**Product:** gantry autosampler with vial rack, for the top of a gas chromatograph

**Who needs it and why**
- Small laboratories inject by hand, so their instruments stand idle at night.
- They want a sampler that moves one microsyringe between vials and injection ports, and that they can repair themselves.

**Business**
- 20 a year
- Parts and shop work: 1,200 euros at most

**Work**
- At least 80 vials of 12 ml (15.5 x 101 mm, filled to 10 ml) and 70 of 2 ml (11.6 mm across)
- Free travel of at least 540 x 400 x 200 mm
- Needle at least 35 mm into a port
- Septa that take up to 20 N to pierce
- A blocked needle or hard septum must not break the syringe
- Positions repeat within 1 mm, injected volumes within 1%
- Vial to port and back within 2 minutes

**Syringe (given)**
- 100 microlitres, under 50 g, rated 6.9 MPa
- Barrel 7.8 mm, bore 1.5 mm, needle 51 x 0.72 mm

**Instrument (given)**
- Flat top, 640 x 560 mm
- Raised plastic cover on it, 28 mm high, top 304 x 354 mm, skin 2 mm; it may be drilled
- Three ports 30 mm behind the cover's front edge, and 36, 148 and 234 mm from its left edge; they stand 14 mm above the cover

**Limits**
- Room, with everything moving: 900 wide, 950 deep, 650 high (mm)
- 11 kg with racks and twenty empty vials
- 12 V, 30 W
- Dry laboratory, unattended runs
- Emergency stop; the needle must not drop when power fails

# The design

## What the syringe can bear

The syringe sets the force limits.

- **Needle.** Held at its hub and guided near its tip, 47 mm of 0.72 mm needle bows at about 20.2·EI/L² = 20.2 × 2,550 / 47² = 23 N. A septum may need 20 N, so the window is narrow.
- **Plunger.** The bore's area is 1.77 mm², so 6.9 MPa is reached at 12 N.
- **Drive.** A small stepper of 0.3 N m on a screw of 2 mm lead, at 30% efficiency, gives 2π × 0.3 × 0.3 / 0.002 = 283 N. A third of the current still gives 94 N. The motor's current cannot protect the glass.

Both screw drives therefore push through springs, and a switch reports when a spring gives way.

## Choices that shape the gantry

| Question | Chosen | Rejected, and why |
|---|---|---|
| Guides for X and Y | acetal wheels in the V slots of the frame's own profile | Ball rails: 2.1 m of ground rail with carriages, against the cost aim, for accuracy that a 1 mm target does not need |
| Drive of the bridge | a motor and belt on each side | One side only: the head can stand 547 mm from that rail. With upper wheels 60 mm apart, 0.1 mm of give becomes 0.9 mm at the head |
| Belt layout | belt lies still in the slot, pulley travels | Circulating belt: a return run and an idler for each axis |
| Vertical drive | screw | Belt: the 14 N slide would drop when power fails |
| Force limit | spring and switch | Motor current: see above |

The screw is slow, at 15 mm/s, but two minutes allow it.

## Frame on the instrument

Two 20 x 20 base members lie on rubber feet. Four legs stand on them, 600 mm apart across and 520 mm along. The 20 x 40 rails are bracketed to the legs' outer sides. They are 710 mm long with open ends, so complete carriages roll on. The 900 mm width lets the Y motors stand outside the carriage plates, away from the head.

Braking at full torque, the two belts push the frame with 2 × 0.4 / 0.00637 = 126 N. That is 31 N a leg, or 31 × 0.152 = 4.7 N m at the rail's bracket. One screw would let the knee turn, so two tabs key each bracket into the slot.

A bent tie plate joins the frame to the instrument's cover, so ports and rack keep their taught places. A backing frame under the thin skin holds all six threads and first serves as drilling template.

## Bridge and carriages

The bridge is 665 mm of 20 x 40 profile, set on edge. The head, estimated at 3.7 kg, and 20 N of drag from a septum bend it by about 0.1 mm; laid flat it would bend four times as much.

Each carriage has two upper wheels on fixed bolts and two lower ones in eccentrics, which take out the play. Turned bosses under the ends of each profile meet the lower wheels. They are separate from the belt's pinch screws, so re-tensioning a belt does not move the zero.

| Axis | Need | Available at speed |
|---|---|---|
| Y | 11 N to move even the full 11 kg at 1 m/s², plus rolling drag | 80 N |
| X | less than Y | 40 N |
| Z | 14 N slide + 20 N septum drag | 80 N |
| Plunger | 8 N | 80 N |

One full step is 0.2 mm on X and Y, and 0.01 mm or 0.018 microlitres on the plunger.

## Head: thin enough to sink beside the rack

The needle goes 41 mm into a port while the rack stands right behind it. So the slide goes down in front of the rack, with 3 mm to spare. Everything that hangs below the rails is at most 106 mm wide, and passes the rails' brackets by 2.25 mm with X on its stop.

- **Z:** an aluminium carriage runs on two 8 mm rods with four ball bushings. The nut pushes it down only through a spring of 9.9 N.
- **Plunger:** a yoke runs on two rods 85 mm apart. A sprung presser holds the plunger's button with 6.6 N and opens its switch at about 8 N, or 4.5 MPa.
- **Needle guide:** a sprung foot with a 0.9 mm hole hides the tip, steadies the needle and presses a small vial down as the needle leaves (to be tested).

Each screw's bearing is capped, so it takes thrust both ways and the slit coupler takes none.

## Twenty a year: no moulds

| Pieces | Material | Process | What it asks of the shape |
|---|---|---|---|
| Frame, bridge, slide bars | aluminium 6063-T6 | sawn profile; some ends tapped, slide bars cross-drilled | square ends, joints in slots |
| Rack and tray plates | acrylic | laser | flat |
| Carriage plates, tie plate, backing frame, bearing cap | aluminium 5052-H32 | laser, one bend at most | threads in clinch nuts or neighbours |
| Z carriage, top plate, needle guide | aluminium 6061-T6 | sawn bar, milled | paired bores in one set-up |
| Wheel and tray spacers, rack posts, end stops, eccentrics | aluminium 6061-T6 | turned; hexagon milled | round |
| Wheels | acetal | turned | tread and bearing seat in one chucking |
| Z foot, syringe seat, motor mount | PETG | printed, seats milled | stock left in the seats |
| Plunger holder, barrel clamp, plunger stop | PETG | printed | inserts or tapping screws |
| Yoke | resin | printed | bushings bonded in |
| Presser | brass C360 | sawn, turned | drawn diameter kept |

Bought: five NEMA 17 motors, belts, pulleys, screws, rods, bushings, 625 bearings, brackets, driver modules and switches.

## Wires that hang, and a stop that cuts

Each Y carriage, the X carriage and the Z slide have a hanging loop of their own. A bent 5 mm steel rod on the left carriage holds the head's loop at mid-travel, above the rack. Motor leads have keyed plugs at both ends.

The two overload switches are closed at rest and in series, so a broken lead also halts the run. The emergency stop cuts the motor supply; it stands on its own base, so a blow on it does not shift the frame.

X, Y and Z find their zero by motor stall on hard stops, and the plunger by its overload switch. This saves limit switches.

## Building and servicing it

1. Build the frame, drill the cover through the backing frame, tie the two together, then add rack and tray.
2. Roll the Y carriages on from the open ends and set their eccentrics.
3. Build bridge, X carriage and head; screw the bridge between the Y plates.
4. Thread, tension and pinch the belts; fit the rails' end stops.
5. Fit panel and cables, try both overload switches by hand, home and teach.

The rack's cover lifts off under four thumb nuts. Two screws free the barrel clamp for a new syringe. Holes in the X front plate let a key reach the motor behind it.

## Against the brief

- **Vials:** met; 96 large, 84 small.
- **Travel:** met; 602 x 453 x 222 mm between stops.
- **Needle in port:** 41 mm of reach. At that depth the guide's springs take about 10 N, which leaves 15 N for drag in the septum; to be tested. The PETG seat and clamp then stand 7 mm above the port. The buyer must give its surface temperature; a hot one calls for aluminium there.
- **Vials filled to 10 ml:** met. The tip reaches about 38 mm below the cap, so below about 8.2 ml only headspace can be drawn.
- **20 N septum:** to be tested. When the switch opens, slide (14.3 N), spring (10.5 N) and switch pin (0.75 N) push with 25.5 N. The guide's springs take 3.4 N when extended and about 4.4 N by the time the tip meets a rack vial's septum. That leaves 21 to 22 N, less friction. A harder septum ends the run.
- **Syringe protected:** plunger by calculation, 4.5 against 6.9 MPa. Needle not shown: its switch opens at 22 N against 23 N, and a tenth more from the spring takes up that margin. The slide must be weighed and the spring matched to it by measured force; to be tested.
- **Repeat within 1 mm and 1%:** to be tested.
- **Cycle:** met; about 60 s at full speeds for the farthest small vial, of which 44 s are vertical travel.
- **Room:** met; about 757 x 860 x 553 mm, with loops and travel, without the stop box.
- **Mass:** not shown; about 10.6 kg by estimate with vials and wires, without the instrument's cover and ports (profiles 3.4, motors 1.3, acrylic 1.3, carriage plates 1.1, the rest 3.5). That is close to 11 kg, so it must be weighed; if over, the 6 mm tray floor must get thinner.
- **12 V, 30 W:** 12 V met; power not shown. The motor supply is laid out for 2.5 A, which is 30 W, and the logic adds at least 0.5 W. The controller must limit which motors run together, and the draw be measured.
- **Emergency stop, no drop:** stop not met (see Instrument); holding by the screw's friction to be tested.
- **Instrument:** frame (620 x 540 mm), rack (290 x 218 mm on the cover) and tray met, with six drilled holes. The emergency stop's box stands beside the flat top, where the brief gives no surface. Before release it must get a longer lead and stand on the bench in front of the chromatograph, within reach. The buyer must first give the chromatograph's height, which is not in the brief: it sets how far below the flat top the box stands, and so the lead's length.
- **Unattended runs:** to be tested; an overload or a broken switch lead ends the run.
- **Cost:** not costed; parts and shop work must be priced against the 1,200 euros before release. Profile wheels, laser-cut acrylic, prints and open-loop motors serve it.

Still open: lost steps go unseen until the next homing, so the controller must also home between samples; a stall at the plunger's upper stop loads the yoke off its axis, which is to be tested; belts are drawn taut by hand; nuts on the acrylic of rack, tray and panel need a torque limit, and these plates must be kept from solvent. Among solvent vials that can't be assured: the buyer must name the solvents, and rack and tray need a material that bears them.

On the carriage plates the harm would be greater: a spilled vial could crack an acrylic one and drop the bridge or the head. These four are therefore aluminium, which costs more and adds about 0.6 kg (0.41 litres of plate, 1.5 kg a litre heavier than acrylic); the 11 kg leave little room for it. The model still has the emergency stop's box beside the flat top, without the longer lead.

design.py (build123d, millimetres) builds the pieces and their assembly, and ends with product, the parts list, where each made piece names the folder of its shop programs. Its other words: bodies: what moves as one, the first standing still; joins: how the copies of a body hold; joints: a tree, each at 0 in the pose drawn; stops: copies that meet at the end of a range; couples: gears, screws, belts and cables; followers: pushed along until they touch; springs: their two ends; cables: drawn only; order: each copy with the way it comes from, and how far; show: about six seconds of the product at work; yearly: how many are made in a year; spec: the ratings, loads, sizes and flows of such a product; drives: what moves each axis; tools: tool points with their payload. Part 1 of 4:

FILE: design.py
"""Gantry microsyringe autosampler: belt-driven Y and X, screw-driven Z and plunger (E)."""

import math

from build123d import *


PX, PY, PZ = Vector(1, 0, 0), Vector(0, 1, 0), Vector(0, 0, 1)
SIDES = (-1, 1)
UP = (Align.CENTER, Align.CENTER, Align.MIN)
DOWN = (Align.CENTER, Align.CENTER, Align.MAX)

# Screws: clearance holes; head diameter, head height and key of ISO 4762; pitch
CLEAR = {3: 3.4, 4: 4.5, 5: 5.5}
HEAD = {3: (5.5, 3, 2.5), 4: (7, 4, 3), 5: (8.5, 5, 4)}
PITCH = {2: 0.4, 2.5: 0.45, 3: 0.5, 4: 0.7, 5: 0.8}
NUT = {3: (5.5, 2.4), 5: (8, 4.7)}
BUTTON_HEAD = {3: (5.7, 0.25, 2.3, 1.65, 2), 5: (9.5, 0.4, 3.8, 2.75, 3)}  # ISO 7380: diameter, rim, crown, height, key
INSERT_L = {3: 4, 4: 6}
WASHER = {3: (7, 3.2, 0.5), 5: (10, 5.3, 1), "wide": (15, 5.3, 1.2)}  # ISO 7089; ISO 7093 M5
MOTOR_WASHER_T, WASHER_T, WIDE_WASHER_T = (size[2] for size in WASHER.values())
WASHER_CBORE, LEAD_IN = WASHER[5][0] + 1, 0.5

# T-slot profile, series 20, slot 6 with V lips
CELL, CELL_R, CORE_D = 20, 1.5, 4.2
HALF = CELL / 2
SLOT_MOUTH, SLOT_VEE, SLOT_LIP, SLOT_WIDE, SLOT_FLOOR, SLOT_DEEP = 6.2, 0.9, 1.8, 11, 6, 5.9
CORES, CORE_TAP = {1: [0], 2: [-HALF, HALF]}, 16
SLOT_NUT_L, SLOT_NUT_DEEP = 10, 4.4

# Frame
FOOT_D, FOOT_H, FOOT_X = 18, 3, 250
BASE_Z = FOOT_H + HALF
LEG_X, LEG_Y, LEG_L = 300, (0, 520), 210
BASE_L = 2 * LEG_X + CELL
RAIL_X, RAIL_FRONT, RAIL_Z, RAIL_L = LEG_X + CELL, -95, 185, 710
BRACKET_L, BRACKET_WALL, BRACKET_RIB, BRACKET_HOLE = 28, 5, 2.5, 19
BRACKET_TAB, BRACKET_TAB_W = 3, 6

# Wheels and carriages
BEARING_BORE, BEARING_D, BEARING_W, BEARING_RING = 5, 16, 5, 8.5  # 625
BEARING_SEAT, JOURNAL_D = BEARING_D - 0.06, BEARING_BORE - 0.02  # press fit in plastic; f7, a slip fit
WHEEL_D, WHEEL_W, WHEEL_EDGE, WHEEL_LIP_D = 21.5, 8, 2, 14  # each flank covers a whole V lip
BEAD_D, BEAD_RAMP = 15.7, 0.3
WHEEL_SINK = SLOT_VEE + SLOT_MOUTH / 2 - (WHEEL_W / 2 - WHEEL_EDGE)
WHEEL_ROW = CELL + WHEEL_D / 2 - WHEEL_SINK
SPACER_D, SPACER_BORE, SPACER_L, SPACER_FLANGE, SPACER_FLANGE_T = 8, 5.2, 10, 16, 2
THROW, ECCENTRIC_D, ECCENTRIC_L, ECCENTRIC_BORE, ECCENTRIC_PLAY = 0.75, 9, 5.5, 5.1, 0.2
ECCENTRIC_HEAD, ECCENTRIC_FLATS, ECCENTRIC_SIDES, ECCENTRIC_T = 16, 14, 6, 2.5  # for a 14 mm spanner
PLATE_T, PLATE_R = 6, 6
PLATE_IN = BEARING_W / 2 + SPACER_L
PLATE_OUT = PLATE_IN + PLATE_T
Y_WHEEL_TOP, Y_WHEEL_LOW, Y_MOTOR_UP = 30, 20, 55
X_WHEEL, X_MOTOR_UP = 62, 75  # the X motor is behind the head
BRIDGE_Y, BRIDGE_UP = 304, 100
BRIDGE_Z, BRIDGE_L = RAIL_Z + BRIDGE_UP, 2 * (RAIL_X + PLATE_IN)
Y_PLATE_EDGE = [(31, -40), (42, 18), (42, 72), (22, 86), (22, BRIDGE_UP + 21)]
X_REAR_HALF, X_REAR_LOW, X_PLATE_TOP = 80, -40, 102
X_FRONT_EDGE = [(56, -90), (56, -50), (75, X_REAR_LOW), (75, X_PLATE_TOP)]  # narrow where it passes the legs
HEAD_SCREW_UP, KEY_HOLE_D = (-70, 88), 11
Y_CLIP, X_CLIP, X_LOW_CLIP = (6, -31), (66, 78), (0, -28)

# NEMA 17 stepper
MOTOR_W, MOTOR_HOLES, MOTOR_THREAD = 42, 31, 6
GANTRY_MOTOR, HEAD_MOTOR = (12, 16), (7, 20)  # length of a cap and of the stator
PILOT_D, PILOT_H, PILOT_HOLE, SHAFT_D, SHAFT_L, SHAFT_FLAT, ROTOR_D = 22, 2, 22.5, 5, 24, 2, 25.6
PLUG_W, PLUG_T, PLUG_L, SOCKET_OUT, PLUG_GRIP, PLUG_PINS = 14, 5, 8, 5, 0.06, (-5, -1, 1, 5)  # JST PH, six ways, four of them used

# GT2 belt, 6 wide, and pulley of 20 teeth
BELT_W, BELT_T, BELT_PITCH, BELT_TOOTH = 6, 1.4, 2, 0.75
PULLEY_TEETH, PULLEY_D, PULLEY_FLANGE, PULLEY_HUB, PULLEY_FACE, PULLEY_L = 20, 12.2, 16, 7.4, 7.2, 16
TOOTH_R, GROOVE_R = 0.5, 0.6
GROOVE_CIRCLE = PULLEY_D / 2 - BELT_TOOTH + GROOVE_R
PULLEY_OUT = PLATE_OUT - PULLEY_HUB - PULLEY_FACE / 2
Y_PINCH, X_PINCH, TAIL_IN, TAIL_L, TAIL_ANGLE = 6, 18, 7, 26, 75
Y_SPARE = 30  # the rear end of a Y belt, to pull it taut by

# End stops of X and Y, under both ends of bridge and rails
END_STOP_D, END_STOP_H, END_STOP_FLOOR, Y_END_STOP, X_END_STOP = 14, 10, 5, 16, 26

# T8 lead screws, their nuts and couplers, and the guides
LEAD_D, LEAD = 8, 2
FLANGE_D, FLANGE_T, NUT_BODY, NUT_BELOW, NUT_ABOVE, NUT_CIRCLE = 22, 3.5, 10.2, 10, 1.5, 16
COUPLER_D, COUPLER_L, COUPLER_GRIP, COUPLER_SCREW, COUPLER_OUT = 19, 25, 8, 4, (8, 12)  # out from the face of the Z and of the E motor
LEAD_END, LEAD_THREAD = SHAFT_L + 1, 8
ROD_D, BUSH_D, BUSH_L = 8, 15, 24  # LM8UU

# A cap holds down the outer ring of each lead screw's bearing, and a nut draws its inner ring against the screw's shoulder
CAP_SCREW_X, CAP_EAR, CAP_BORE, CAP_PLAY, Z_CAP_D, Z_CAP_T = 15, 10, 13.5, 0.6, 26, 2
CAP_HEAD_HOLE, LEAD_HOLE = HEAD[3][0] + 1, LEAD_D + 1

# Overload switches: long-stroke snap switches, which open 0.8 into their stroke
SWITCH_L, SWITCH_T, SWITCH_H, SWITCH_HOLES, SWITCH_HOLE_UP, SWITCH_HOLE = 18.5, 5.3, 7, 13, 2.5, 3.2
SWITCH_PIN_D, SWITCH_PIN_OFF, SWITCH_PIN_OUT, SWITCH_PIN_IN, SWITCH_STROKE = 1.7, 2.8, 2.7, 2, 2.1
SWITCH_DEEP = SWITCH_PIN_OUT + SWITCH_H
SWITCH_SCREWS = [(SWITCH_PIN_OFF + side * SWITCH_HOLES / 2, SWITCH_HOLE_UP - SWITCH_DEEP) for side in SIDES]

# Needle overload. The slide hangs from the Z nut by two shoulder screws, and goes down by its own 14 N and a spring's 10 N only.
# Less the needle guide's springs, that leaves 21 N at a septum; the switch opens at 22 N, under the 23 N at which the needle begins to bow
SHOULDER_D, SHOULDER_L, SHOULDER_HEAD, SHOULDER_THREAD = 3, 16, (5, 2, 2), (2, 4)
NUT_SPRING_D, NUT_SPRING_WIRE, NUT_SPRING_COILS, NUT_SPRING_FREE = 12.2, 0.8, 5, 33
NUT_SPRING_L = SHOULDER_L - FLANGE_T
NUT_GIVE, Z_SWITCH_GAP, LEADS_HOLE, LEADS_AT = NUT_SPRING_L - NUT_BELOW, 0.5, 4, (10, 30)

# Plunger overload. A sprung presser holds the button down with 6.6 N, and opens the switch at 8 N: 4.5 MPa in a syringe that bears 6.9
PRESSER_D, PRESSER_L, PRESSER_TIP, PRESSER_BORE, PRESSER_WALL, PRESSER_DROP, PRESSER_GIVE = 4, 29, 1, 4.3, 3, 0.5, 2
E_CLIP_GROOVE, E_CLIP_D, E_CLIP_T, E_CLIP_PLAY = 3.2, 7, 0.6, 0.05  # DIN 6799
PRESSER_SPRING_D, PRESSER_SPRING_WIRE, PRESSER_SPRING_COILS, PRESSER_SPRING_FREE, PRESSER_SPRING_L = 5.5, 0.55, 14, 31, 17
PRESSER_CLIP_UP, E_SWITCH_GAP = PRESSER_GIVE + PRESSER_WALL + PRESSER_DROP, 0.2

# Z stage
HEAD_X = 4
UPRIGHT_X, UPRIGHT_Y, UPRIGHT_L = 38, BRIDGE_Y - PLATE_OUT - HALF, 250
Z_AHEAD = 20.5
Z_Y = UPRIGHT_Y - Z_AHEAD
HEAD_HALF = 53  # all of the head that hangs below the rails; it passes the rails' brackets, and sinks beside the rack
Z_FOOT_Z, Z_FOOT_H, Z_FOOT_FLOOR, Z_FOOT_FRONT, Z_FOOT_GRIP, Z_ROD_SEAT = 158, 32, 10, 20, 12, 6
HEEL_BACK, HEEL_H, HEEL_RIM = 104, 17, 10
TOP_Z = Z_FOOT_Z + Z_FOOT_H + UPRIGHT_L
TOP_HALF, TOP_FRONT, TOP_W, TOP_T, TOP_CBORE_D, TOP_CBORE = 50, 21, 55, 8, 6, 3.5
Z_MOTOR_Z = TOP_Z + TOP_T
Z_ROD_L = 285
Z_BEARING_Z = Z_FOOT_Z + Z_FOOT_FLOOR - Z_CAP_T - BEARING_W
CARRIAGE_Z, CARRIAGE_HALF, CARRIAGE_FRONT, CARRIAGE_W, CARRIAGE_H = 281, 49, 22, 32, 50
CARRIAGE_WEB, CARRIAGE_SHELF, NOTCH_HALF, NOTCH_R, CARRIAGE_SCREW_UP, NUT_SEAT = 10, 6, 28.5, 4.5, (21, 43), 10.5
Z_NUT_UP = CARRIAGE_SHELF + NUT_SPRING_L

# Slide and plunger drive
SLIDE_Y = Z_Y - CARRIAGE_FRONT - HALF
SLIDE_X, SLIDE_L, LOW_BAR_Z, LOW_BAR_L, TOP_BAR_L = 23, 185, 195, 2 * HEAD_HALF, 190
TOP_BAR_Z = LOW_BAR_Z + CELL + SLIDE_L
BAR_CBORE_D, BAR_CBORE = 9, 6
YOKE_WEB, YOKE_BOSS, PRINT_PLAY = 4.5, 21, 0.2
E_AHEAD, E_ROD_X, E_ROD_L = 20, HEAD_HALF - YOKE_BOSS / 2, 210  # the yoke, too, sinks between the rails' brackets
E_ROD_SEAT, E_ROD_PLAY = 10, 0.4
E_Y, E_ROD_Z, ROD_BOSS = SLIDE_Y - HALF - E_AHEAD, LOW_BAR_Z + HALF - E_ROD_SEAT, 7
E_MOTOR_Z = TOP_BAR_Z + HALF
E_BEARING_Z = LOW_BAR_Z + HALF - BEARING_W
MOUNT_HALF, MOUNT_H, MOUNT_WALL, MOUNT_WEB, MOUNT_EAR_T, MOUNT_SCREW_X = 22, 28, 2.5, 4, 6, 28.5
E_STROKE, E_PAST, LUG_W, LUG_T = 62, 1.8, 20, 8
PLUNGER_STOP_D, PLUNGER_STOP_FOOT, PLUNGER_STOP_T = 14, 21, 5
NEEDLE_AHEAD = 16
NEEDLE_Y = E_Y - NEEDLE_AHEAD
HOLDER_Z, HOLDER_HALF, HOLDER_FRONT, HOLDER_BACK, HOLDER_H = 276, 13, 12, 14.3, 48
NOSE_W, NOSE_L, NOSE_FLOOR, TAPPING_PILOT = 17, 9.5, 4, 2.3
CROSS_Y, CROSS_UP, TONGUE_W, TONGUE_FRONT, TONGUE_H = 10.4, 16.5, 8, 6.9, 44
CLAMP_Z, CLAMP_W, CLAMP_H, CLAMP_T, TAB_L, TAB_H = 162, 60, 35, 12, 7, 4
CLAMP_SCREW_X, CLAMP_CBORE, WINDOW_W, WINDOW_L = 13, 5, 8, 22
SEAT_H, SEAT_SCREW_X, SEAT_GRIP = LOW_BAR_Z + HALF - CLAMP_Z, 14, 24
RING_BORE, RING_CORD, RING_SQUEEZE, RING_GROOVE_W, RING_UP = 7.5, 1.5, 0.3, 2.2, 31.5  # the O-ring round the barrel

# Gas-tight syringe, 100 microlitres, with a needle of gauge 22s
HUB_UP, HUB_D, HUB_L, NEEDLE_D, NEEDLE_BORE, NEEDLE_L = 3, 9.5, 8, 0.72, 0.17, 51
BARREL_D, BARREL_L, BARREL_BORE, BARREL_FLANGE = 7.8, 74, 1.5, 14
PLUNGER_L, BUTTON_D, BUTTON_T, PLUNGER_GAP = 76, 8, 3, 0.2
BUTTON_Z, TIP_Z = HOLDER_Z - HOLDER_H / 2 + NOSE_FLOOR, CLAMP_Z + HUB_UP - NEEDLE_L

# The instrument's inlet cover, and the rack that is screwed onto it
DECK_H, DECK_X, DECK_Y, DECK_SLOPE = 28, (-206, 98), (56, 410), 10
DECK_RIM, DECK_SEAM, DECK_OPENING, DECK_OPENING_AT = 8, 0.8, (50, 34), (-27, 126)
DECK_WALL, BACKING_T = 2, 2
CLINCH_D, CLINCH_H, CLINCH_HOLE, CLINCH_SHANK = 8.7, 2, 6.4, 0.9  # self-clinching nut M5
VIAL_D, VIAL_H, CAP_D, CAP_H, NECK_D, VIAL_PITCH, VIAL_HOLE, VIAL_SEAT = 15.5, 101, 17, 12, 13, 22, 16.2, 13
RACK_COLUMNS, RACK_ROWS, RACK_W, RACK_D, RACK_T, RACK_POST_IN, COVER_HOLE = 12, 8, 290, 218, 3, 10, 8
VIAL_COLUMNS, VIAL_ROWS = 10, 2
RACK_X, RACK_Y = HEAD_X - 2.5 * VIAL_PITCH, NEEDLE_Y + (RACK_ROWS - 1) / 2 * VIAL_PITCH
POST_D, POST_LOW, POST_HIGH, FLOOR_T = 10, 22, 33, 6
STUD_L, STUD_IN, THUMB_D, THUMB_H = 125, 13, 16, 5
SHELF_Z = [DECK_H + FLOOR_T + POST_LOW + k * (RACK_T + POST_HIGH) for k in range(2)]
RACK_NUT_Z = SHELF_Z[1] + RACK_T + POST_HIGH
COVER_Z = RACK_NUT_Z + NUT[5][1]
VIAL_Z = DECK_H + FLOOR_T + math.sqrt(VIAL_D**2 - VIAL_SEAT**2) / 2 - VIAL_D / 2
RACK_GAP = 3  # between the rack and the slide that sinks beside it, at a port or at the tray's first column
PORT_Y = RACK_Y - RACK_D / 2 - RACK_GAP - (SLIDE_Y + HALF - NEEDLE_Y)
PORTS, PORT_D, PORT_H = [(x, PORT_Y) for x in (-170, -58, 28)], 22, 14

# Tie plate from the rear base member to the inlet cover
TIE_W, TIE_T, TIE_REACH, TIE_DOWN, TIE_RIM, TIE_SCREW_X, TIE_SCREW_AHEAD = 210, 3, 155, 24, 30, 90, 140

# Tray for 2 ml vials, 11.6 across; two ears of its top are screwed to the front base member
TRAY_COLUMNS, TRAY_ROWS, TRAY_PITCH, TRAY_HOLE = 6, 14, 15, 12
TRAY_X = RACK_X + RACK_W / 2 + RACK_GAP + HEAD_HALF + (TRAY_COLUMNS - 1) / 2 * TRAY_PITCH
TRAY_Y, TRAY_W, TRAY_D, TRAY_POST_IN, EAR_X, EAR_W = 130, 146, 228, 9, 40, 20
TRAY_Z = [HEAD[5][1] + WASHER_T, BASE_Z + HALF]
TRAY_SPACER_L = TRAY_Z[1] - TRAY_Z[0] - FLOOR_T

# Needle guide: a sprung foot on two rods. Let go, it hides the needle's tip
GUIDE_W, GUIDE_D, GUIDE_FRONT, GUIDE_T, GUIDE_HOLE, GUIDE_FUNNEL, GUIDE_PAST_TIP = 56, 16, 4, 5, 0.9, 3, 1
GUIDE_ROD_D, GUIDE_ROD_L, GUIDE_ROD_X, GUIDE_ROD_Y, COLLAR_D, COLLAR_H, COLLAR_SCREW = 4, 100, 23, 6.5, 8, 5, 2.5
GUIDE_PRESS, GUIDE_BORE = GUIDE_ROD_D - 0.02, GUIDE_ROD_D + 0.07
SPRING_D, SPRING_WIRE, SPRING_COILS, SPRING_FREE, POCKET_D, POCKET_L = 6.5, 0.5, 30, 90, 7.2, 26
GUIDE_Z = COVER_Z + RACK_T
GUIDE_RANGE = [round(TIP_Z - GUIDE_PAST_TIP - GUIDE_Z, 1), round(CLAMP_Z - GUIDE_T - GUIDE_Z, 1)]
SPRING_L = round(CLAMP_Z + POCKET_L - GUIDE_Z - GUIDE_T, 1)

# Emergency stop: a bought box on a lead. It stands on its own base, left of the front leg, so that no blow goes into the frame
STOP_AT, STOP_BOX, STOP_BOX_H, STOP_LID, GLAND_D, GLAND_L, GLAND_UP = (-380, -80), 50, 36, 10, 12, 10, 12
STOP_STEM, STOP_BEZEL, STOP_BEZEL_H = 12, 20, 6
MUSHROOM_D, MUSHROOM_H, STOP_STROKE = 29, 10, 4

# Control board and its panel
PANEL_X, PANEL_W, PANEL_H, PANEL_T, PANEL_SCREW_X = 190, 150, 114, 3, 55
PANEL_Y = LEG_Y[1] + HALF
BOARD_W, BOARD_H, BOARD_T, BOARD_R, BOARD_HOLE, BOARD_AT, BOARD_UP = 130, 84, 1.6, 3, 3.2, (0, 56), 6
BOARD_HOLES = [(x, y) for x in (-61, 0, 61) for y in (-38, 38)]
STANDOFF_D = 6
CHANNELS = ("right Y", "E", "Z", "X", "left Y")
PIN = 2.54
CHANNEL_X, SOCKET_Y, DRIVER_Y, STOP_SOCKET, OVERLOAD_SOCKET = [9 * PIN * (k - 2) for k in range(len(CHANNELS))], 31, 10.5, (20, -26), (2, -28)
XH_PLUG, XH_SOCKET, XH_FLOOR, XH_PITCH = (11, 4, 8), (12.4, 5.8, 7), 1.5, 2.5  # JST XH, four ways
VH_BASE, VH_PLUG, VH_PITCH, VH_PIN, VH_PIN_H, VH_HOLE = (7.9, 5.8, 3.2), (7.9, 5.8, 13), 3.96, 1.14, 10.9, 1.7  # JST VH, two ways

# Cable ways
FRAME_CLIP_X, LEG_CLIP_Z, HEAD_CLIP_Z, SLIDE_CLIP_X = (-265, 285, 85), 110, 383, (-52, 62)
CLIP_BORE, HEAD_CLIP_BORE, SLIDE_CLIP_BORE, WIRE_CLIP_BORE, CLIP_T, CLIP_W, CLIP_REACH = 7.9, 6.4, 4.8, 3.2, 1, 10, 11
WIRE_D, CABLE_D, STOP_WIRE_D, SENSE_D, WRAP_D = 1.3, 3.1, 1.6, 0.9, 8.5  # one wire; the four of a motor; a lead of the stop button; of a switch; spiral wrap
# A rod carries the head's wires from the left carriage up to the middle of the X travel; it lies behind them
ARM_D, ARM_AT, ARM_OUT, ARM_THREAD, ARM_FEEDS, ARM_BEND, ARM_R, ARM_LEAN = 5, (33, 61), 8.5, 25, (42, 150, 160), 19, 20, 25
STRAP_W, STRAP_T = 3.6, 1

# Travel from the pose of rest. Each axis has a hard stop at both ends, and finds its zero at one of them:
# Y and X where a lower wheel meets an end stop, Z where the carriage meets foot or top plate. E runs from the plunger stop to the mount's lug;
# its zero is where the plunger, on the bottom of the bore, opens its overload switch
WHEEL_STOP = WHEEL_D / 2 + END_STOP_D / 2
Y_RANGE = [RAIL_FRONT + RAIL_L / 2 + side * (RAIL_L / 2 - Y_END_STOP - WHEEL_STOP - Y_WHEEL_LOW) - BRIDGE_Y for side in SIDES]
X_RANGE = [side * (BRIDGE_L / 2 - X_END_STOP - WHEEL_STOP - X_WHEEL) - HEAD_X for side in SIDES]
Z_RANGE, E_RANGE = [Z_FOOT_Z + Z_FOOT_FLOOR - CARRIAGE_Z, TOP_Z - CARRIAGE_H - CARRIAGE_Z], [-E_PAST, E_STROKE]


def place(origin, z=PZ, x=None):
    """A location with its z, and if given its x, along these directions."""
    return Plane(origin, x_dir=x or (PY if abs(z.X) > 0.9 else PX), z_dir=z).location


def mirrored(half):
    """A closed outline from its right half."""
    return half + [(-x, y) for x, y in reversed(half)]


def bore(origin, along, d, depth):
    """Cuts a flat-bottomed hole into the piece that is being built."""
    with Locations(place(origin, along)):
        Cylinder(d / 2, depth, align=UP, mode=Mode.SUBTRACT)


# ---------------------------------------------------------------- profiles


def profile_section(cells):
    """20 x 20 (one cell) or 20 x 40 (two cells, long side along y)."""
    slant = (SLOT_WIDE - SLOT_FLOOR) / 2
    slot = mirrored([(SLOT_MOUTH / 2 + SLOT_VEE, HALF), (SLOT_MOUTH / 2, HALF - SLOT_VEE), (SLOT_MOUTH / 2, HALF - SLOT_LIP), (SLOT_WIDE / 2, HALF - SLOT_LIP),
                     (SLOT_WIDE / 2, HALF - SLOT_DEEP + slant), (SLOT_FLOOR / 2, HALF - SLOT_DEEP)])[::-1]
    cores = CORES[cells]
    with BuildSketch() as section:
        RectangleRounded(CELL, cells * CELL, CELL_R)
        with Locations(*[Location((0, y), turn) for y in cores for turn in (90, 270)], Location((0, cores[-1]), 0), Location((0, cores[0]), 180)):
            Polygon(*slot, align=None, mode=Mode.SUBTRACT)
        with Locations(*[(0, y) for y in cores]):
            Circle(CORE_D / 2, mode=Mode.SUBTRACT)
        if cells == 2:
            quarter = [(HALF - SLOT_LIP, SLOT_DEEP - SLOT_FLOOR / 2), (SLOT_FLOOR, SLOT_DEEP - SLOT_FLOOR / 2), (SLOT_FLOOR / 2, SLOT_DEEP)]
            Polygon(*mirrored([(x, -y) for x, y in reversed(quarter)] + quarter), align=None, mode=Mode.SUBTRACT)
    return section.sketch


def profile(cells, length, tapped=False):
    with BuildPart() as part:
        extrude(profile_section(cells), length, dir=PZ)
        for y in CORES[cells] if tapped else []:
            bore((0, y, 0), PZ, 5, CORE_TAP)
            bore((0, y, length), -PZ, 5, CORE_TAP)
    return part.part


def bar(length):
    """A cross bar of the slide, counterbored from +y for the screws into the slide's uprights."""
    with BuildPart() as part:
        extrude(profile_section(1), length / 2, dir=PZ, both=True)
        for side in SIDES:
            bore((0, HALF, side * SLIDE_X), -PY, CLEAR[5], CELL)
            bore((0, HALF, side * SLIDE_X), -PY, BAR_CBORE_D, BAR_CBORE)
    return part.part


def make_base_member():
    return profile(1, BASE_L)


def make_leg():
    return profile(1, LEG_L)


def make_rail():
    return profile(2, RAIL_L)


def make_bridge():
    return profile(2, BRIDGE_L, tapped=True)


def make_z_upright():
    return profile(1, UPRIGHT_L, tapped=True)


def make_slide_upright():
    return profile(1, SLIDE_L, tapped=True)


def make_top_bar():
    return bar(TOP_BAR_L)


def make_bottom_bar():
    return bar(LOW_BAR_L)


# ---------------------------------------------------------------- laser-cut plates

MOTOR_PATTERN = [(x * MOTOR_HOLES / 2, y * MOTOR_HOLES / 2) for x in SIDES for y in SIDES]


def carriage_plate(outline, top, low, motor_up=None, holes=(), key_holes=()):
    """Origin on the rail's axis. The lower wheel bolts sit in eccentrics, which take out the play."""
    with BuildPart() as part:
        with BuildSketch() as flat:
            Polygon(*mirrored(outline), align=None)
            fillet(flat.vertices(), PLATE_R)
            with Locations(*[(side * x, y) for side in SIDES for x, y in [(top, WHEEL_ROW), *holes]]):
                Circle(CLEAR[5] / 2, mode=Mode.SUBTRACT)
            with Locations(*[(side * (low + THROW), -WHEEL_ROW) for side in SIDES]):
                Circle((ECCENTRIC_D + ECCENTRIC_PLAY) / 2, mode=Mode.SUBTRACT)
            for x, y in key_holes:
                with Locations((-x, y), (x, y)):
                    Circle(KEY_HOLE_D / 2, mode=Mode.SUBTRACT)
            if motor_up:
                with Locations((0, motor_up)):
                    Circle(PILOT_HOLE / 2, mode=Mode.SUBTRACT)
                    with Locations(*MOTOR_PATTERN):
                        Circle(CLEAR[3] / 2, mode=Mode.SUBTRACT)
        extrude(amount=PLATE_T)
    return part.part


def make_y_plate():
    return carriage_plate(Y_PLATE_EDGE, Y_WHEEL_TOP, Y_WHEEL_LOW, Y_MOTOR_UP, [(0, BRIDGE_UP - HALF), (0, BRIDGE_UP + HALF), Y_CLIP, ARM_AT])


def make_x_front_plate():
    """With the slide lowered, a key reaches the X motor's screws through four holes."""
    return carriage_plate(X_FRONT_EDGE, X_WHEEL, X_WHEEL, holes=[(UPRIGHT_X, y) for y in HEAD_SCREW_UP],
                          key_holes=[(x, X_MOTOR_UP + y) for x, y in MOTOR_PATTERN if x > 0])


def make_x_rear_plate():
    return carriage_plate([(X_REAR_HALF, X_REAR_LOW), (X_REAR_HALF, X_PLATE_TOP)], X_WHEEL, X_WHEEL, X_MOTOR_UP, [X_CLIP, X_LOW_CLIP], [(UPRIGHT_X, HEAD_SCREW_UP[1])])


def corner_posts(width, depth, inset):
    return [(x * (width / 2 - inset), y * (depth / 2 - inset)) for x in SIDES for y in SIDES]


RACK_POSTS, TRAY_POSTS = corner_posts(RACK_W, RACK_D, RACK_POST_IN), corner_posts(TRAY_W, TRAY_D, TRAY_POST_IN)


def perforated(width, depth, posts, grid=None, hole=0, thick=RACK_T, ears=()):
    with BuildPart() as part:
        with BuildSketch() as flat:
            RectangleRounded(width, depth, PLATE_R)
            for x, y in ears:
                with Locations((x, y - EAR_W / 2)):
                    RectangleRounded(EAR_W, 3 * EAR_W, PLATE_R, align=(Align.CENTER, Align.MIN))
                fillet(flat.vertices().sort_by_distance((x, -depth / 2, 0))[:2], PLATE_R)
            with Locations(*posts, *ears):
                Circle(CLEAR[5] / 2, mode=Mode.SUBTRACT)
            if grid:
                with GridLocations(grid[0], grid[0], grid[1], grid[2]):
                    Circle(hole / 2, mode=Mode.SUBTRACT)
        extrude(amount=thick)
    return part.part


def rack_plate(hole, thick=RACK_T):
    return perforated(RACK_W, RACK_D, RACK_POSTS, (VIAL_PITCH, RACK_COLUMNS, RACK_ROWS), hole, thick)


def make_rack_floor():
    """Seats the vials' round ends, and takes the needle's push."""
    return rack_plate(VIAL_SEAT, FLOOR_T)


def make_rack_shelf():
    return rack_plate(VIAL_HOLE)


def make_rack_cover():
    """Lets the needle through and keeps the vial down when it comes out. It lies on the rack's nuts, and lifts off under four thumb nuts."""
    return rack_plate(COVER_HOLE)


def make_tray_floor():
    return perforated(TRAY_W, TRAY_D, TRAY_POSTS, thick=FLOOR_T)


def make_tray_top():
    return perforated(TRAY_W, TRAY_D, TRAY_POSTS, (TRAY_PITCH, TRAY_COLUMNS, TRAY_ROWS), TRAY_HOLE, ears=[(side * EAR_X, LEG_Y[0] - TRAY_Y) for side in SIDES])


def make_panel():
    """Origin on the base member's slot."""
    with BuildPart() as part:
        with BuildSketch():
            with Locations((0, PANEL_H / 2 - HALF)):
                RectangleRounded(PANEL_W, PANEL_H, PLATE_R)
            with Locations((-PANEL_SCREW_X, 0), (PANEL_SCREW_X, 0)):
                Circle(CLEAR[5] / 2, mode=Mode.SUBTRACT)
            with Locations(BOARD_AT), Locations(*BOARD_HOLES):
                Circle(CLEAR[3] / 2, mode=Mode.SUBTRACT)
        extrude(amount=PANEL_T)
    return part.part


def make_tie_plate():
    """Origin where the inlet cover's top meets the plane of the rear base member's back. Bent once, at a radius of one thickness."""
    t = TIE_T
    with BuildPart() as part:
        with BuildSketch(Plane.YZ) as section:
            Polygon((-TIE_REACH, 0), (0, 0), (0, -TIE_DOWN), (t, -TIE_DOWN), (t, t), (-TIE_REACH, t), align=None)
            fillet(section.vertices().sort_by_distance((0, 0, 0))[0], t)
            fillet(section.vertices().sort_by_distance((t, t, 0))[0], 2 * t)
        extrude(amount=TIE_W / 2, both=True)
        fillet(part.edges().filter_by(Axis.Z).group_by(Axis.Y)[0] + part.edges().filter_by(Axis.Y).group_by(Axis.Z)[0], PLATE_R)
        with BuildSketch(), Locations((0, -TIE_REACH / 2)):
            RectangleRounded(TIE_W - 2 * TIE_RIM, TIE_REACH - 2 * TIE_RIM, PLATE_R)
        extrude(amount=t, mode=Mode.SUBTRACT)
        for side in SIDES:
            bore((side * TIE_SCREW_X, -TIE_SCREW_AHEAD, 0), PZ, CLEAR[5], t)
            bore((side * TIE_SCREW_X, 0, BASE_Z - DECK_H), PY, CLEAR[5], t)
    return part.part


DECK_MIDDLE = sum(DECK_X) / 2
DECK_HOLES = [(RACK_X + x, RACK_Y + y) for x, y in RACK_POSTS] + [(DECK_MIDDLE + side * TIE_SCREW_X, PANEL_Y - TIE_SCREW_AHEAD) for side in SIDES]


def make_backing_frame():
    """Origin on the rack's middle. It lies under the inlet cover's skin, and its clinch nuts take the rack's studs and the tie plate's screws.
    Laid on top first, it is the template for the cover's six holes."""
    with BuildPart() as part:
        with BuildSketch():
            with Locations((0, -RACK_D / 2)):
                RectangleRounded(RACK_W, RACK_D / 2 + DECK_HOLES[-1][1] - RACK_Y + RACK_POST_IN, PLATE_R, align=(Align.CENTER, Align.MIN))
            RectangleRounded(RACK_W - 4 * RACK_POST_IN, RACK_D - 4 * RACK_POST_IN, PLATE_R, mode=Mode.SUBTRACT)
            with Locations(*[(x - RACK_X, y - RACK_Y) for x, y in DECK_HOLES]):
                Circle(CLINCH_HOLE / 2, mode=Mode.SUBTRACT)
        extrude(amount=BACKING_T)
    return part.part


def cap_outline(d, play=0):
    """A disc with an ear for a screw on each side."""
    with BuildSketch() as outline:
        Circle((d + play) / 2)
        SlotCenterToCenter(2 * CAP_SCREW_X, CAP_EAR + play)
        fillet(outline.vertices().filter_by(lambda corner: 0 < abs(corner.Y) and abs(corner.X) < CAP_SCREW_X - 1), 1)
    return outline.sketch


def make_bearing_cap():
    """Lies flush in the Z foot's floor, on the bearing's outer ring."""
    with BuildPart() as part:
        extrude(cap_outline(Z_CAP_D), Z_CAP_T, dir=PZ)
        bore((0, 0, 0), PZ, CAP_BORE, Z_CAP_T)
        for side in SIDES:
            bore((side * CAP_SCREW_X, 0, 0), PZ, CLEAR[3], Z_CAP_T)
    return part.part


def make_board():
    with BuildPart() as part:
        with BuildSketch():
            RectangleRounded(BOARD_W, BOARD_H, BOARD_R)
            with Locations(*BOARD_HOLES):
                Circle(BOARD_HOLE / 2, mode=Mode.SUBTRACT)
            with Locations(STOP_SOCKET), GridLocations(VH_PITCH, 0, 2, 1):
                Circle(VH_HOLE / 2, mode=Mode.SUBTRACT)
        extrude(amount=BOARD_T)
    return part.part


# ---------------------------------------------------------------- turned pieces

SLEEVE_EDGE = 0.3


def turned(points):
    """A solid of revolution about z, from its half section (radius, z)."""
    with BuildPart() as part:
        with BuildSketch(Plane.XZ):
            Polygon(*points, align=None)
        revolve(axis=Axis.Z)
    return part.part


def sleeve(outside, inside, length):
    r, c = outside / 2, SLEEVE_EDGE
    return turned([(inside / 2, 0), (r - c, 0), (r, c), (r, length - c), (r - c, length), (inside / 2, length)])


def make_wheel_spacer():
    """Its nose bears on the bearing's inner ring; the flange, on z = 0, spreads the bolt's pull over the plate."""
    r, f, t, b, c = SPACER_D / 2, SPACER_FLANGE / 2, SPACER_FLANGE_T, SPACER_BORE / 2, SLEEVE_EDGE
    return turned([(b, 0), (f - c, 0), (f, c), (f, t), (r, t), (r, SPACER_L - c), (r - c, SPACER_L), (b, SPACER_L)])


def make_eccentric():
    """Origin on the spigot, under the head. Turned by its hexagon, it draws a lower wheel against the rail; the wheel's nut locks it."""
    r, h, c = ECCENTRIC_D / 2, ECCENTRIC_HEAD / 2, SLEEVE_EDGE
    with BuildPart() as part:
        add(turned([(0, -ECCENTRIC_L), (r - c, -ECCENTRIC_L), (r, c - ECCENTRIC_L), (r, 0), (h, 0), (h, ECCENTRIC_T - c), (h - c, ECCENTRIC_T), (0, ECCENTRIC_T)]))
        with BuildSketch():
            RegularPolygon(ECCENTRIC_FLATS / 2, ECCENTRIC_SIDES, major_radius=False)
        extrude(amount=ECCENTRIC_L, both=True, mode=Mode.INTERSECT)
        bore((-THROW, 0, -ECCENTRIC_L), PZ, ECCENTRIC_BORE, ECCENTRIC_L + ECCENTRIC_T)
    return part.part


def make_end_stop():
    """Screwed tight onto the profile, at z = 0, and clear of the belt; the screw's head is sunk."""
    with BuildPart() as part:
        add(sleeve(END_STOP_D, CLEAR[5], END_STOP_H))
        bore((0, 0, END_STOP_H), -PZ, BAR_CBORE_D, END_STOP_H - END_STOP_FLOOR)
    return part.part


def make_presser():
    """Stands on the plunger's button, which slides in under its chamfer. The spring bears on an E-clip in the groove."""
    r, g, c, low, high = PRESSER_D / 2, E_CLIP_GROOVE / 2, SLEEVE_EDGE, PRESSER_CLIP_UP, PRESSER_CLIP_UP + E_CLIP_T + E_CLIP_PLAY
    return turned([(0, 0), (r - PRESSER_TIP, 0), (r, PRESSER_TIP), (r, low), (g, low), (g, high), (r, high), (r, PRESSER_L - c), (r - c, PRESSER_L), (0, PRESSER_L)])


def make_low_post():
    return sleeve(POST_D, SPACER_BORE, POST_LOW)


def make_high_post():
    return sleeve(POST_D, SPACER_BORE, POST_HIGH)


def make_tray_spacer():
    return sleeve(POST_D, SPACER_BORE, TRAY_SPACER_L)


def make_board_spacer():
    return sleeve(STANDOFF_D, BOARD_HOLE, BOARD_UP)


def make_wheel():
    """Its flanks run on the slot's V lips; the bearing is pressed in from +z, past a bead that keeps it against the lip."""
    r, w, e, seat, bead, b = WHEEL_D / 2, WHEEL_W / 2, WHEEL_EDGE, BEARING_SEAT / 2, BEAD_D / 2, BEARING_W / 2
    return turned([(WHEEL_LIP_D / 2, -w), (r - e, -w), (r, e - w), (r, w - e), (r - e, w),
                   (bead + LEAD_IN, w), (bead, w - LEAD_IN), (bead, b + BEAD_RAMP), (seat, b), (seat, -b), (WHEEL_LIP_D / 2, -b)])


# ---------------------------------------------------------------- milled pieces

NUT_HOLES = [(NUT_CIRCLE / 2 * math.cos(a), NUT_CIRCLE / 2 * math.sin(a)) for a in map(math.radians, (45, 135, 225, 315))]
NUT_SCREWS = [(side * NUT_CIRCLE / 2, 0) for side in SIDES]
ROD_HOLE, BUSH_SEAT = ROD_D + 0.02, BUSH_D + 0.03  # slip fits
Z_SWITCH_AT = (-SWITCH_PIN_OFF, CARRIAGE_WEB - CARRIAGE_FRONT + SWITCH_T / 2, Z_NUT_UP - Z_SWITCH_GAP)
Z_SWITCH_HOLES = [(Z_SWITCH_AT[0] + x, Z_SWITCH_AT[2] + z) for x, z in SWITCH_SCREWS]


def make_z_top_plate():
    """Origin on the Z screw. Carries the motor; a set screw from each end locks a rod."""
    with BuildPart() as part:
        with BuildSketch():
            with Locations((0, TOP_W / 2 - TOP_FRONT)):
                Rectangle(2 * TOP_HALF, TOP_W)
            Circle(PILOT_HOLE / 2, mode=Mode.SUBTRACT)
            with Locations(*MOTOR_PATTERN):
                Circle(CLEAR[3] / 2, mode=Mode.SUBTRACT)
            with Locations((-UPRIGHT_X, Z_AHEAD), (UPRIGHT_X, Z_AHEAD)):
                Circle(CLEAR[5] / 2, mode=Mode.SUBTRACT)
            with Locations((-UPRIGHT_X, 0), (UPRIGHT_X, 0)):
                Circle(ROD_HOLE / 2, mode=Mode.SUBTRACT)
        extrude(amount=TOP_T)
        for x, y in MOTOR_PATTERN:
            bore((x, y, 0), PZ, TOP_CBORE_D, TOP_CBORE)
        with Locations((-UPRIGHT_X, 0, 0), (UPRIGHT_X, 0, 0)):
            Cone(ROD_HOLE / 2 + LEAD_IN, ROD_HOLE / 2, LEAD_IN, align=UP, mode=Mode.SUBTRACT)
        for side in SIDES:
            bore((side * TOP_HALF, 0, TOP_T / 2), -side * PX, 4, TOP_HALF - UPRIGHT_X)
    return part.part


def make_z_carriage():
    """Origin on the Z screw. Two LM8UU are bonded into each bore; the nut's spring stands on the shelf of the notch, where the coupler has room.
    The web carries the overload switch, and lets its leads through. Two holes in the shelf take the heads of the bearing cap's screws."""
    with BuildPart() as part:
        with Locations((0, CARRIAGE_W / 2 - CARRIAGE_FRONT, 0)):
            Box(2 * CARRIAGE_HALF, CARRIAGE_W, CARRIAGE_H, align=UP)
        with BuildSketch(Plane.XZ.offset(CARRIAGE_FRONT - CARRIAGE_WEB)):
            with Locations((0, CARRIAGE_SHELF + CARRIAGE_H / 2)):
                RectangleRounded(2 * NOTCH_HALF, CARRIAGE_H, NOTCH_R)
        extrude(amount=-CARRIAGE_W, mode=Mode.SUBTRACT)
        for side in SIDES:
            bore((side * UPRIGHT_X, 0, 0), PZ, BUSH_SEAT, CARRIAGE_H)
            for z in CARRIAGE_SCREW_UP:
                bore((side * SLIDE_X, -CARRIAGE_FRONT, z), PY, CLEAR[5], CARRIAGE_WEB)
        with Locations((-UPRIGHT_X, 0, 0), (UPRIGHT_X, 0, 0)):
            Cone(BUSH_SEAT / 2 + LEAD_IN, BUSH_SEAT / 2, LEAD_IN, align=UP, mode=Mode.SUBTRACT)
        bore((0, 0, 0), PZ, LEAD_HOLE, CARRIAGE_SHELF)
        for side, (x, y) in zip(SIDES, NUT_SCREWS):
            bore((x, y, 0), PZ, SHOULDER_THREAD[0], CARRIAGE_SHELF)
            bore((side * CAP_SCREW_X, 0, 0), PZ, CAP_HEAD_HOLE, CARRIAGE_SHELF)
        for x, z in Z_SWITCH_HOLES:
            bore((x, -CARRIAGE_FRONT, z), PY, 3, CARRIAGE_WEB)
        bore((LEADS_AT[0], -CARRIAGE_FRONT, LEADS_AT[1]), PY, LEADS_HOLE, CARRIAGE_WEB)
    return part.part


GUIDE_RODS = [(side * GUIDE_ROD_X, GUIDE_ROD_Y) for side in SIDES]


def make_needle_guide():
    """Origin on the needle. Steadies the needle at the septum, and holds the vial down while the needle comes out."""
    with BuildPart() as part:
        with Locations((0, GUIDE_D / 2 - GUIDE_FRONT, 0)):
            Box(GUIDE_W, GUIDE_D, GUIDE_T, align=UP)
        with Locations((0, 0, GUIDE_T)):
            CounterSinkHole(GUIDE_HOLE / 2, GUIDE_FUNNEL / 2, counter_sink_angle=90)
        with Locations(*[(x, y, GUIDE_T) for x, y in GUIDE_RODS]):
            CounterSinkHole(GUIDE_PRESS / 2, GUIDE_PRESS / 2 + SLEEVE_EDGE, counter_sink_angle=90)
    return part.part


# ---------------------------------------------------------------- wire


def make_guide_spring():
    return make_ring(SPRING_D, SPRING_D - 2 * SPRING_WIRE, 0, SPRING_L)


def make_nut_spring():
    return make_ring(NUT_SPRING_D, NUT_SPRING_D - 2 * NUT_SPRING_WIRE, 0, NUT_SPRING_L)


def make_presser_spring():
    return make_ring(PRESSER_SPRING_D, PRESSER_SPRING_D - 2 * PRESSER_SPRING_WIRE, 0, PRESSER_SPRING_L)


def arm_path():
    """Straights and bends in turn, from the threaded end along x, bent toward y."""
    with BuildLine() as path:
        start, heading = Vector(0, 0), Vector(1, 0)
        for feed in ARM_FEEDS[:-1]:
            Line(start, start + heading * feed)
            centre = start + heading * feed + heading.rotate(Axis.Z, 90) * ARM_R
            turn = heading.rotate(Axis.Z, ARM_BEND)
            end = centre - turn.rotate(Axis.Z, 90) * ARM_R
            TangentArc(start + heading * feed, end, tangent=heading)
            start, heading = end, turn
        Line(start, start + heading * ARM_FEEDS[-1])
    return path.wire()


def make_cable_arm():
    path = arm_path()
    with BuildPart() as part:
        with BuildSketch(Plane.YZ):
            Circle(ARM_D / 2)
        sweep(path=path)
        chamfer(part.faces().filter_by(GeomType.PLANE).edges(), LEAD_IN)
    return part.part


# ---------------------------------------------------------------- printed pieces


def mouth(origin, along, d):
    """Cuts a lead-in at a hole of the piece that is being built."""
    with Locations(place(origin, along)):
        Cone(d / 2 + LEAD_IN, d / 2, LEAD_IN, align=UP, mode=Mode.SUBTRACT)


def teardrop(origin, along, peak, d, depth):
    """Cuts a hole that lies flat in the printer; its roof rises to a peak, and so needs no support."""
    r = d / 2
    with BuildSketch(Plane(origin, x_dir=peak, z_dir=along)) as drop:
        Circle(r)
        Rectangle(r, r, rotation=-45, align=Align.MIN)
    extrude(drop.sketch, depth, dir=along, mode=Mode.SUBTRACT)


def bearing_seat(z):
    """A seat for a 625 on the z axis, open upward at z, between the inserts of its cap.
    The shoulder bears on the outer ring only, and a socket reaches the lead screw's nut from below."""
    bore((0, 0, z), -PZ, BEARING_SEAT, BEARING_W)
    bore((0, 0, z), -PZ, WHEEL_LIP_D, z)
    mouth((0, 0, z), -PZ, BEARING_SEAT)
    for side in SIDES:
        bore((side * CAP_SCREW_X, 0, z), -PZ, 3 + 1, INSERT_L[3] + 2)


def syringe_groove():
    """Half a seat for the syringe on the z axis: the hub is caught both ways, and only an O-ring touches the glass."""
    bore((0, 0, 0), PZ, 3, HUB_UP)
    bore((0, 0, HUB_UP), PZ, HUB_D + PRINT_PLAY, HUB_L)
    with Locations((0, 0, HUB_UP + HUB_L)):
        Cone((HUB_D + PRINT_PLAY) / 2, BARREL_D / 2 - 1, 2, align=UP, mode=Mode.SUBTRACT)
    bore((0, 0, HUB_UP), PZ, BARREL_D + 2 * PRINT_PLAY, BARREL_L)
    bore((0, 0, RING_UP - RING_GROOVE_W / 2), PZ, BARREL_D + 2 * (RING_CORD - RING_SQUEEZE), RING_GROOVE_W)


def make_z_foot():
    """Origin on the Z screw. The carriage sinks between its cheeks; its heel reaches back under the bridge."""
    back = Z_AHEAD + HALF
    with BuildPart() as part:
        with BuildSketch():
            with Locations((0, (back - Z_FOOT_FRONT) / 2)):
                RectangleRounded(2 * HEAD_HALF, back + Z_FOOT_FRONT, 3)
        extrude(amount=Z_FOOT_H)
        with BuildSketch():
            with Locations((0, HEEL_BACK / 2)):
                RectangleRounded(2 * HEAD_HALF, HEEL_BACK, 3)
            with Locations((0, (back + HEEL_BACK) / 2)):
                RectangleRounded(2 * (HEAD_HALF - HEEL_RIM), HEEL_BACK - back - 2 * HEEL_RIM, PLATE_R, mode=Mode.SUBTRACT)
        extrude(amount=HEEL_H)
        with BuildSketch(Plane.XY.offset(Z_FOOT_FLOOR)):
            with Locations((0, Z_AHEAD - HALF)):
                Rectangle(2 * CARRIAGE_HALF + 2, 2 * Z_FOOT_FRONT, align=(Align.CENTER, Align.MAX))
            Circle(FLANGE_D / 2 + 3)
        extrude(amount=Z_FOOT_H, mode=Mode.SUBTRACT)
        extrude(Pos(0, 0, Z_FOOT_FLOOR) * cap_outline(Z_CAP_D, CAP_PLAY), Z_CAP_T, dir=-PZ, mode=Mode.SUBTRACT)
        bearing_seat(Z_FOOT_FLOOR - Z_CAP_T)
        for side in SIDES:
            bore((side * UPRIGHT_X, 0, Z_FOOT_FLOOR), -PZ, ROD_HOLE, Z_ROD_SEAT)
            mouth((side * UPRIGHT_X, 0, Z_FOOT_FLOOR), -PZ, ROD_HOLE)
            bore((side * UPRIGHT_X, Z_AHEAD, 0), PZ, CLEAR[5], Z_FOOT_H)
            bore((side * UPRIGHT_X, Z_AHEAD, 0), PZ, WASHER_CBORE, Z_FOOT_H - Z_FOOT_GRIP)
    return part.part

def make_syringe_seat():
    """Origin on the needle. Rear half of the syringe clamp; seats the plunger screw's bearing and both plunger rods, and guides the needle guide's rods."""
    depth, slot = NEEDLE_AHEAD + E_AHEAD, LOW_BAR_Z - CLAMP_Z
    with BuildPart() as part:
        with BuildSketch(Plane.YZ):
            Polygon((0, 0), (NEEDLE_AHEAD, 0), (depth, SEAT_H - CELL), (depth, SEAT_H), (0, SEAT_H), align=None)
        extrude(amount=CLAMP_W / 2, both=True)
        with Locations((0, depth, SEAT_H)):
            Box(2 * HEAD_HALF, E_AHEAD + ROD_BOSS, CELL, align=(Align.CENTER, Align.MAX, Align.MAX))
        fillet(part.edges().filter_by(Axis.Z).filter_by(lambda edge: abs(edge.center().X) > E_ROD_X and edge.center().Y < NEEDLE_AHEAD), PLATE_R)
        syringe_groove()
        with Locations((0, NEEDLE_AHEAD, 0)):
            bearing_seat(SEAT_H)
        for side in SIDES:
            bore((side * SEAT_SCREW_X, 0, slot), PY, CLEAR[5], depth)
            teardrop((side * SEAT_SCREW_X, 0, slot), PY, -PZ, WASHER_CBORE, depth - SEAT_GRIP)
            bore((side * CLAMP_SCREW_X, 0, CLAMP_H / 2), PY, 4 + 1, INSERT_L[4] + 2)
            bore((side * E_ROD_X, NEEDLE_AHEAD, SEAT_H), -PZ, ROD_HOLE, E_ROD_SEAT)
            mouth((side * E_ROD_X, NEEDLE_AHEAD, SEAT_H), -PZ, ROD_HOLE)
        for x, y in GUIDE_RODS:
            bore((x, y, 0), PZ, GUIDE_BORE, SEAT_H)
            bore((x, y, 0), PZ, POCKET_D, POCKET_L)
            mouth((x, y, 0), PZ, POCKET_D)
    return part.part


PLUNGER_STOP_H = HOLDER_Z - HOLDER_H / 2 - E_PAST - (CLAMP_Z + SEAT_H)


def make_plunger_stop():
    """Origin on the plunger screw. Its foot caps the bearing's outer ring; the tube stops the holder all round the screw, so that nothing is twisted."""
    with BuildPart() as part:
        extrude(cap_outline(PLUNGER_STOP_FOOT), PLUNGER_STOP_T, dir=PZ)
        Cylinder(PLUNGER_STOP_D / 2, PLUNGER_STOP_H, align=UP)
        bore((0, 0, 0), PZ, LEAD_HOLE, PLUNGER_STOP_H)
        Cone(CAP_BORE / 2, LEAD_HOLE / 2, (CAP_BORE - LEAD_HOLE) / 2, align=UP, mode=Mode.SUBTRACT)
        mouth((0, 0, PLUNGER_STOP_H), -PZ, LEAD_HOLE)
        for side in SIDES:
            bore((side * CAP_SCREW_X, 0, 0), PZ, CLEAR[3], PLUNGER_STOP_T)
    return part.part


def make_barrel_clamp():
    """Origin on the needle. Its screws draw it flat onto the seat, which squeezes the O-ring and no more. The tab is for a finger."""
    with BuildPart() as part:
        with BuildSketch(Plane.XZ):
            with Locations((0, CLAMP_H / 2)):
                RectangleRounded(CLAMP_W, CLAMP_H, 2)
                SlotOverall(WINDOW_L, WINDOW_W, rotation=90, mode=Mode.SUBTRACT)
            with Locations((CLAMP_W / 2, CLAMP_H)):
                RectangleRounded(2 * TAB_L, TAB_H, 1, align=(Align.CENTER, Align.MAX))
        extrude(amount=CLAMP_T)
        syringe_groove()
        for side in SIDES:
            bore((side * CLAMP_SCREW_X, -CLAMP_T, CLAMP_H / 2), PY, CLEAR[4], CLAMP_T)
            bore((side * CLAMP_SCREW_X, -CLAMP_T, CLAMP_H / 2), PY, HEAD[4][0] + 1, CLAMP_CBORE)
    return part.part


MOUNT_ROD_SEAT = E_ROD_Z + E_ROD_L + E_ROD_PLAY - (E_MOTOR_Z - CELL)
LUG_L = E_MOTOR_Z - (HOLDER_Z + HOLDER_H / 2 + E_STROKE)


def make_motor_mount():
    """Origin on the motor's face. A hood round the coupler; its two ears are screwed to the top bar and cap the plunger rods.
    The lug behind the coupler stops the plunger holder before the plunger leaves the barrel."""
    with BuildPart() as part:
        with BuildSketch():
            with Locations((0, E_AHEAD)):
                Rectangle(2 * MOUNT_HALF, MOUNT_HALF + E_AHEAD, align=(Align.CENTER, Align.MAX))
        extrude(amount=-MOUNT_H)
        fillet(part.edges().filter_by(Axis.Z).group_by(Axis.Y)[0], MOUNT_WALL)
        with Locations((0, E_AHEAD, 0)):
            Box(2 * HEAD_HALF, E_AHEAD + ROD_BOSS, CELL, align=(Align.CENTER, Align.MAX, Align.MAX))
        fillet(part.edges().filter_by(Axis.Z).filter_by(lambda edge: abs(edge.center().X) > E_ROD_X and edge.center().Y < 0), PLATE_R)
        with Locations((0, MOUNT_WALL, -PLATE_T)):
            Box(2 * (MOUNT_HALF - MOUNT_WALL), 2 * MOUNT_HALF, MOUNT_H, align=DOWN, mode=Mode.SUBTRACT)
        with Locations(*[(side * MOUNT_SCREW_X, E_AHEAD - MOUNT_EAR_T, -MOUNT_WEB) for side in SIDES]):
            Box(2 * (MOUNT_SCREW_X - MOUNT_HALF), 2 * E_AHEAD, CELL, align=(Align.CENTER, Align.MAX, Align.MAX), mode=Mode.SUBTRACT)
        with Locations((0, E_AHEAD - LUG_T / 2, 0)):
            Box(LUG_W, LUG_T, LUG_L, align=DOWN)
        bore((0, 0, 0), -PZ, PILOT_HOLE, PLATE_T)
        mouth((0, 0, 0), -PZ, PILOT_HOLE)
        for x, y in MOTOR_PATTERN:
            bore((x, y, 0), -PZ, CLEAR[3], PLATE_T)
        for side in SIDES:
            bore((side * MOUNT_SCREW_X, E_AHEAD, -HALF), -PY, CLEAR[5], MOUNT_EAR_T)
            bore((side * E_ROD_X, 0, -CELL), PZ, ROD_HOLE, MOUNT_ROD_SEAT)
            mouth((side * E_ROD_X, 0, -CELL), PZ, ROD_HOLE)
    return part.part


def make_yoke():
    """Origin on the plunger screw. An LM8UU is bonded into each end; the tongue carries the plunger holder."""
    web, r = HOLDER_BACK + PRINT_PLAY, YOKE_BOSS / 2
    with BuildPart() as part:
        with BuildSketch():
            with Locations((-E_ROD_X, 0), (E_ROD_X, 0)):
                Circle(r)
            Polygon(*mirrored([(E_ROD_X - r - 8, web), (E_ROD_X - r + 2, 0), (E_ROD_X + r - 2, 0), (E_ROD_X, web + YOKE_WEB)]), align=None)
        extrude(amount=BUSH_L / 2, both=True)
        with BuildSketch(Plane.XZ.offset(-web)):
            Polygon(*mirrored([(HOLDER_HALF, -TONGUE_H / 2), (3 * HOLDER_HALF, -BUSH_L / 2), (3 * HOLDER_HALF, BUSH_L / 2), (HOLDER_HALF, TONGUE_H / 2)]), align=None)
        extrude(amount=-YOKE_WEB)
        with Locations((0, (web + TONGUE_FRONT) / 2, 0)):
            Box(TONGUE_W, web - TONGUE_FRONT, TONGUE_H)
        for side in SIDES:
            bore((side * E_ROD_X, 0, -BUSH_L / 2), PZ, BUSH_D + PRINT_PLAY / 2, BUSH_L)
            mouth((side * E_ROD_X, 0, BUSH_L / 2), -PZ, BUSH_D + PRINT_PLAY / 2)
            bore((-TONGUE_W / 2, CROSS_Y, side * CROSS_UP), PX, CLEAR[3], TONGUE_W)
    return part.part


def make_plunger_holder():
    """Origin on the plunger screw. Carries the nut. The floor of its nose draws the plunger's button up, and the presser pushes it down;
    the presser's spring and its switch go in from the right."""
    low, top, right = -HOLDER_H / 2, HOLDER_H / 2, (Align.MIN, Align.CENTER, Align.MIN)
    presser = low + NOSE_FLOOR + BUTTON_T
    switch, switch_y, (screw_x, screw_z) = presser + PRESSER_L + E_SWITCH_GAP, -HOLDER_FRONT - (SWITCH_T + PRINT_PLAY) / 2, SWITCH_SCREWS[1]
    with BuildPart() as part:
        with BuildSketch(Plane.XY.offset(low)):
            with Locations((0, (HOLDER_BACK - HOLDER_FRONT) / 2)):
                RectangleRounded(2 * HOLDER_HALF, HOLDER_BACK + HOLDER_FRONT, 1)
            with Locations((0, -HOLDER_FRONT)):
                RectangleRounded(NOSE_W, 2 * NOSE_L, 1)
            with Locations((0, TONGUE_FRONT - PRINT_PLAY)):
                Rectangle(TONGUE_W + PRINT_PLAY, HOLDER_BACK, align=(Align.CENTER, Align.MIN), mode=Mode.SUBTRACT)
            Circle(NUT_SEAT / 2, mode=Mode.SUBTRACT)
        extrude(amount=HOLDER_H)
        for width, z, height in ((BARREL_BORE + 0.7, low, NOSE_FLOOR), (BUTTON_D + 0.6, low + NOSE_FLOOR, BUTTON_T + PRESSER_GIVE)):
            with BuildSketch(Plane.XY.offset(z)):
                with Locations((0, -NEEDLE_AHEAD - NOSE_L / 2)):
                    SlotCenterToCenter(NOSE_L, width, rotation=90)
            extrude(amount=height, mode=Mode.SUBTRACT)
        bore((0, -NEEDLE_AHEAD, presser), PZ, PRESSER_BORE, HOLDER_H)
        mouth((0, -NEEDLE_AHEAD, top), -PZ, PRESSER_BORE)
        with Locations((-E_CLIP_D / 2 - PRINT_PLAY, -NEEDLE_AHEAD, presser + PRESSER_CLIP_UP - PRESSER_DROP)):
            Box(NOSE_W, E_CLIP_D + 2 * PRINT_PLAY, PRESSER_DROP + E_CLIP_T + PRESSER_SPRING_L, align=right, mode=Mode.SUBTRACT)
        with Locations((SWITCH_PIN_OFF - SWITCH_L / 2 - PRINT_PLAY, switch_y, switch + SWITCH_PIN_OUT - PRINT_PLAY / 2)):
            Box(SWITCH_L, SWITCH_T + PRINT_PLAY, SWITCH_H + PRINT_PLAY, align=right, mode=Mode.SUBTRACT)
        with Locations((-PRESSER_BORE / 2 - PRINT_PLAY, switch_y, switch - 1)):
            Box(NOSE_W, SWITCH_T + PRINT_PLAY, SWITCH_H, align=right, mode=Mode.SUBTRACT)
        with Locations((screw_x, -HOLDER_FRONT - NOSE_L / 2, switch - screw_z)):
            Box(CAP_HEAD_HOLE, NOSE_L, CAP_HEAD_HOLE, mode=Mode.SUBTRACT)
        bore((screw_x, -HOLDER_FRONT, switch - screw_z), PY, TAPPING_PILOT, 8.5)
        mouth((0, 0, top), -PZ, NUT_SEAT)
        for side, (x, y) in zip(SIDES, NUT_SCREWS):
            bore((x, y, top), -PZ, TAPPING_PILOT, 12)
            bore((-HOLDER_HALF, CROSS_Y, side * CROSS_UP), PX, CLEAR[3], 2 * HOLDER_HALF)
            bore((HOLDER_HALF, CROSS_Y, side * CROSS_UP), -PX, 3 + 1, INSERT_L[3] + 1)
    return part.part
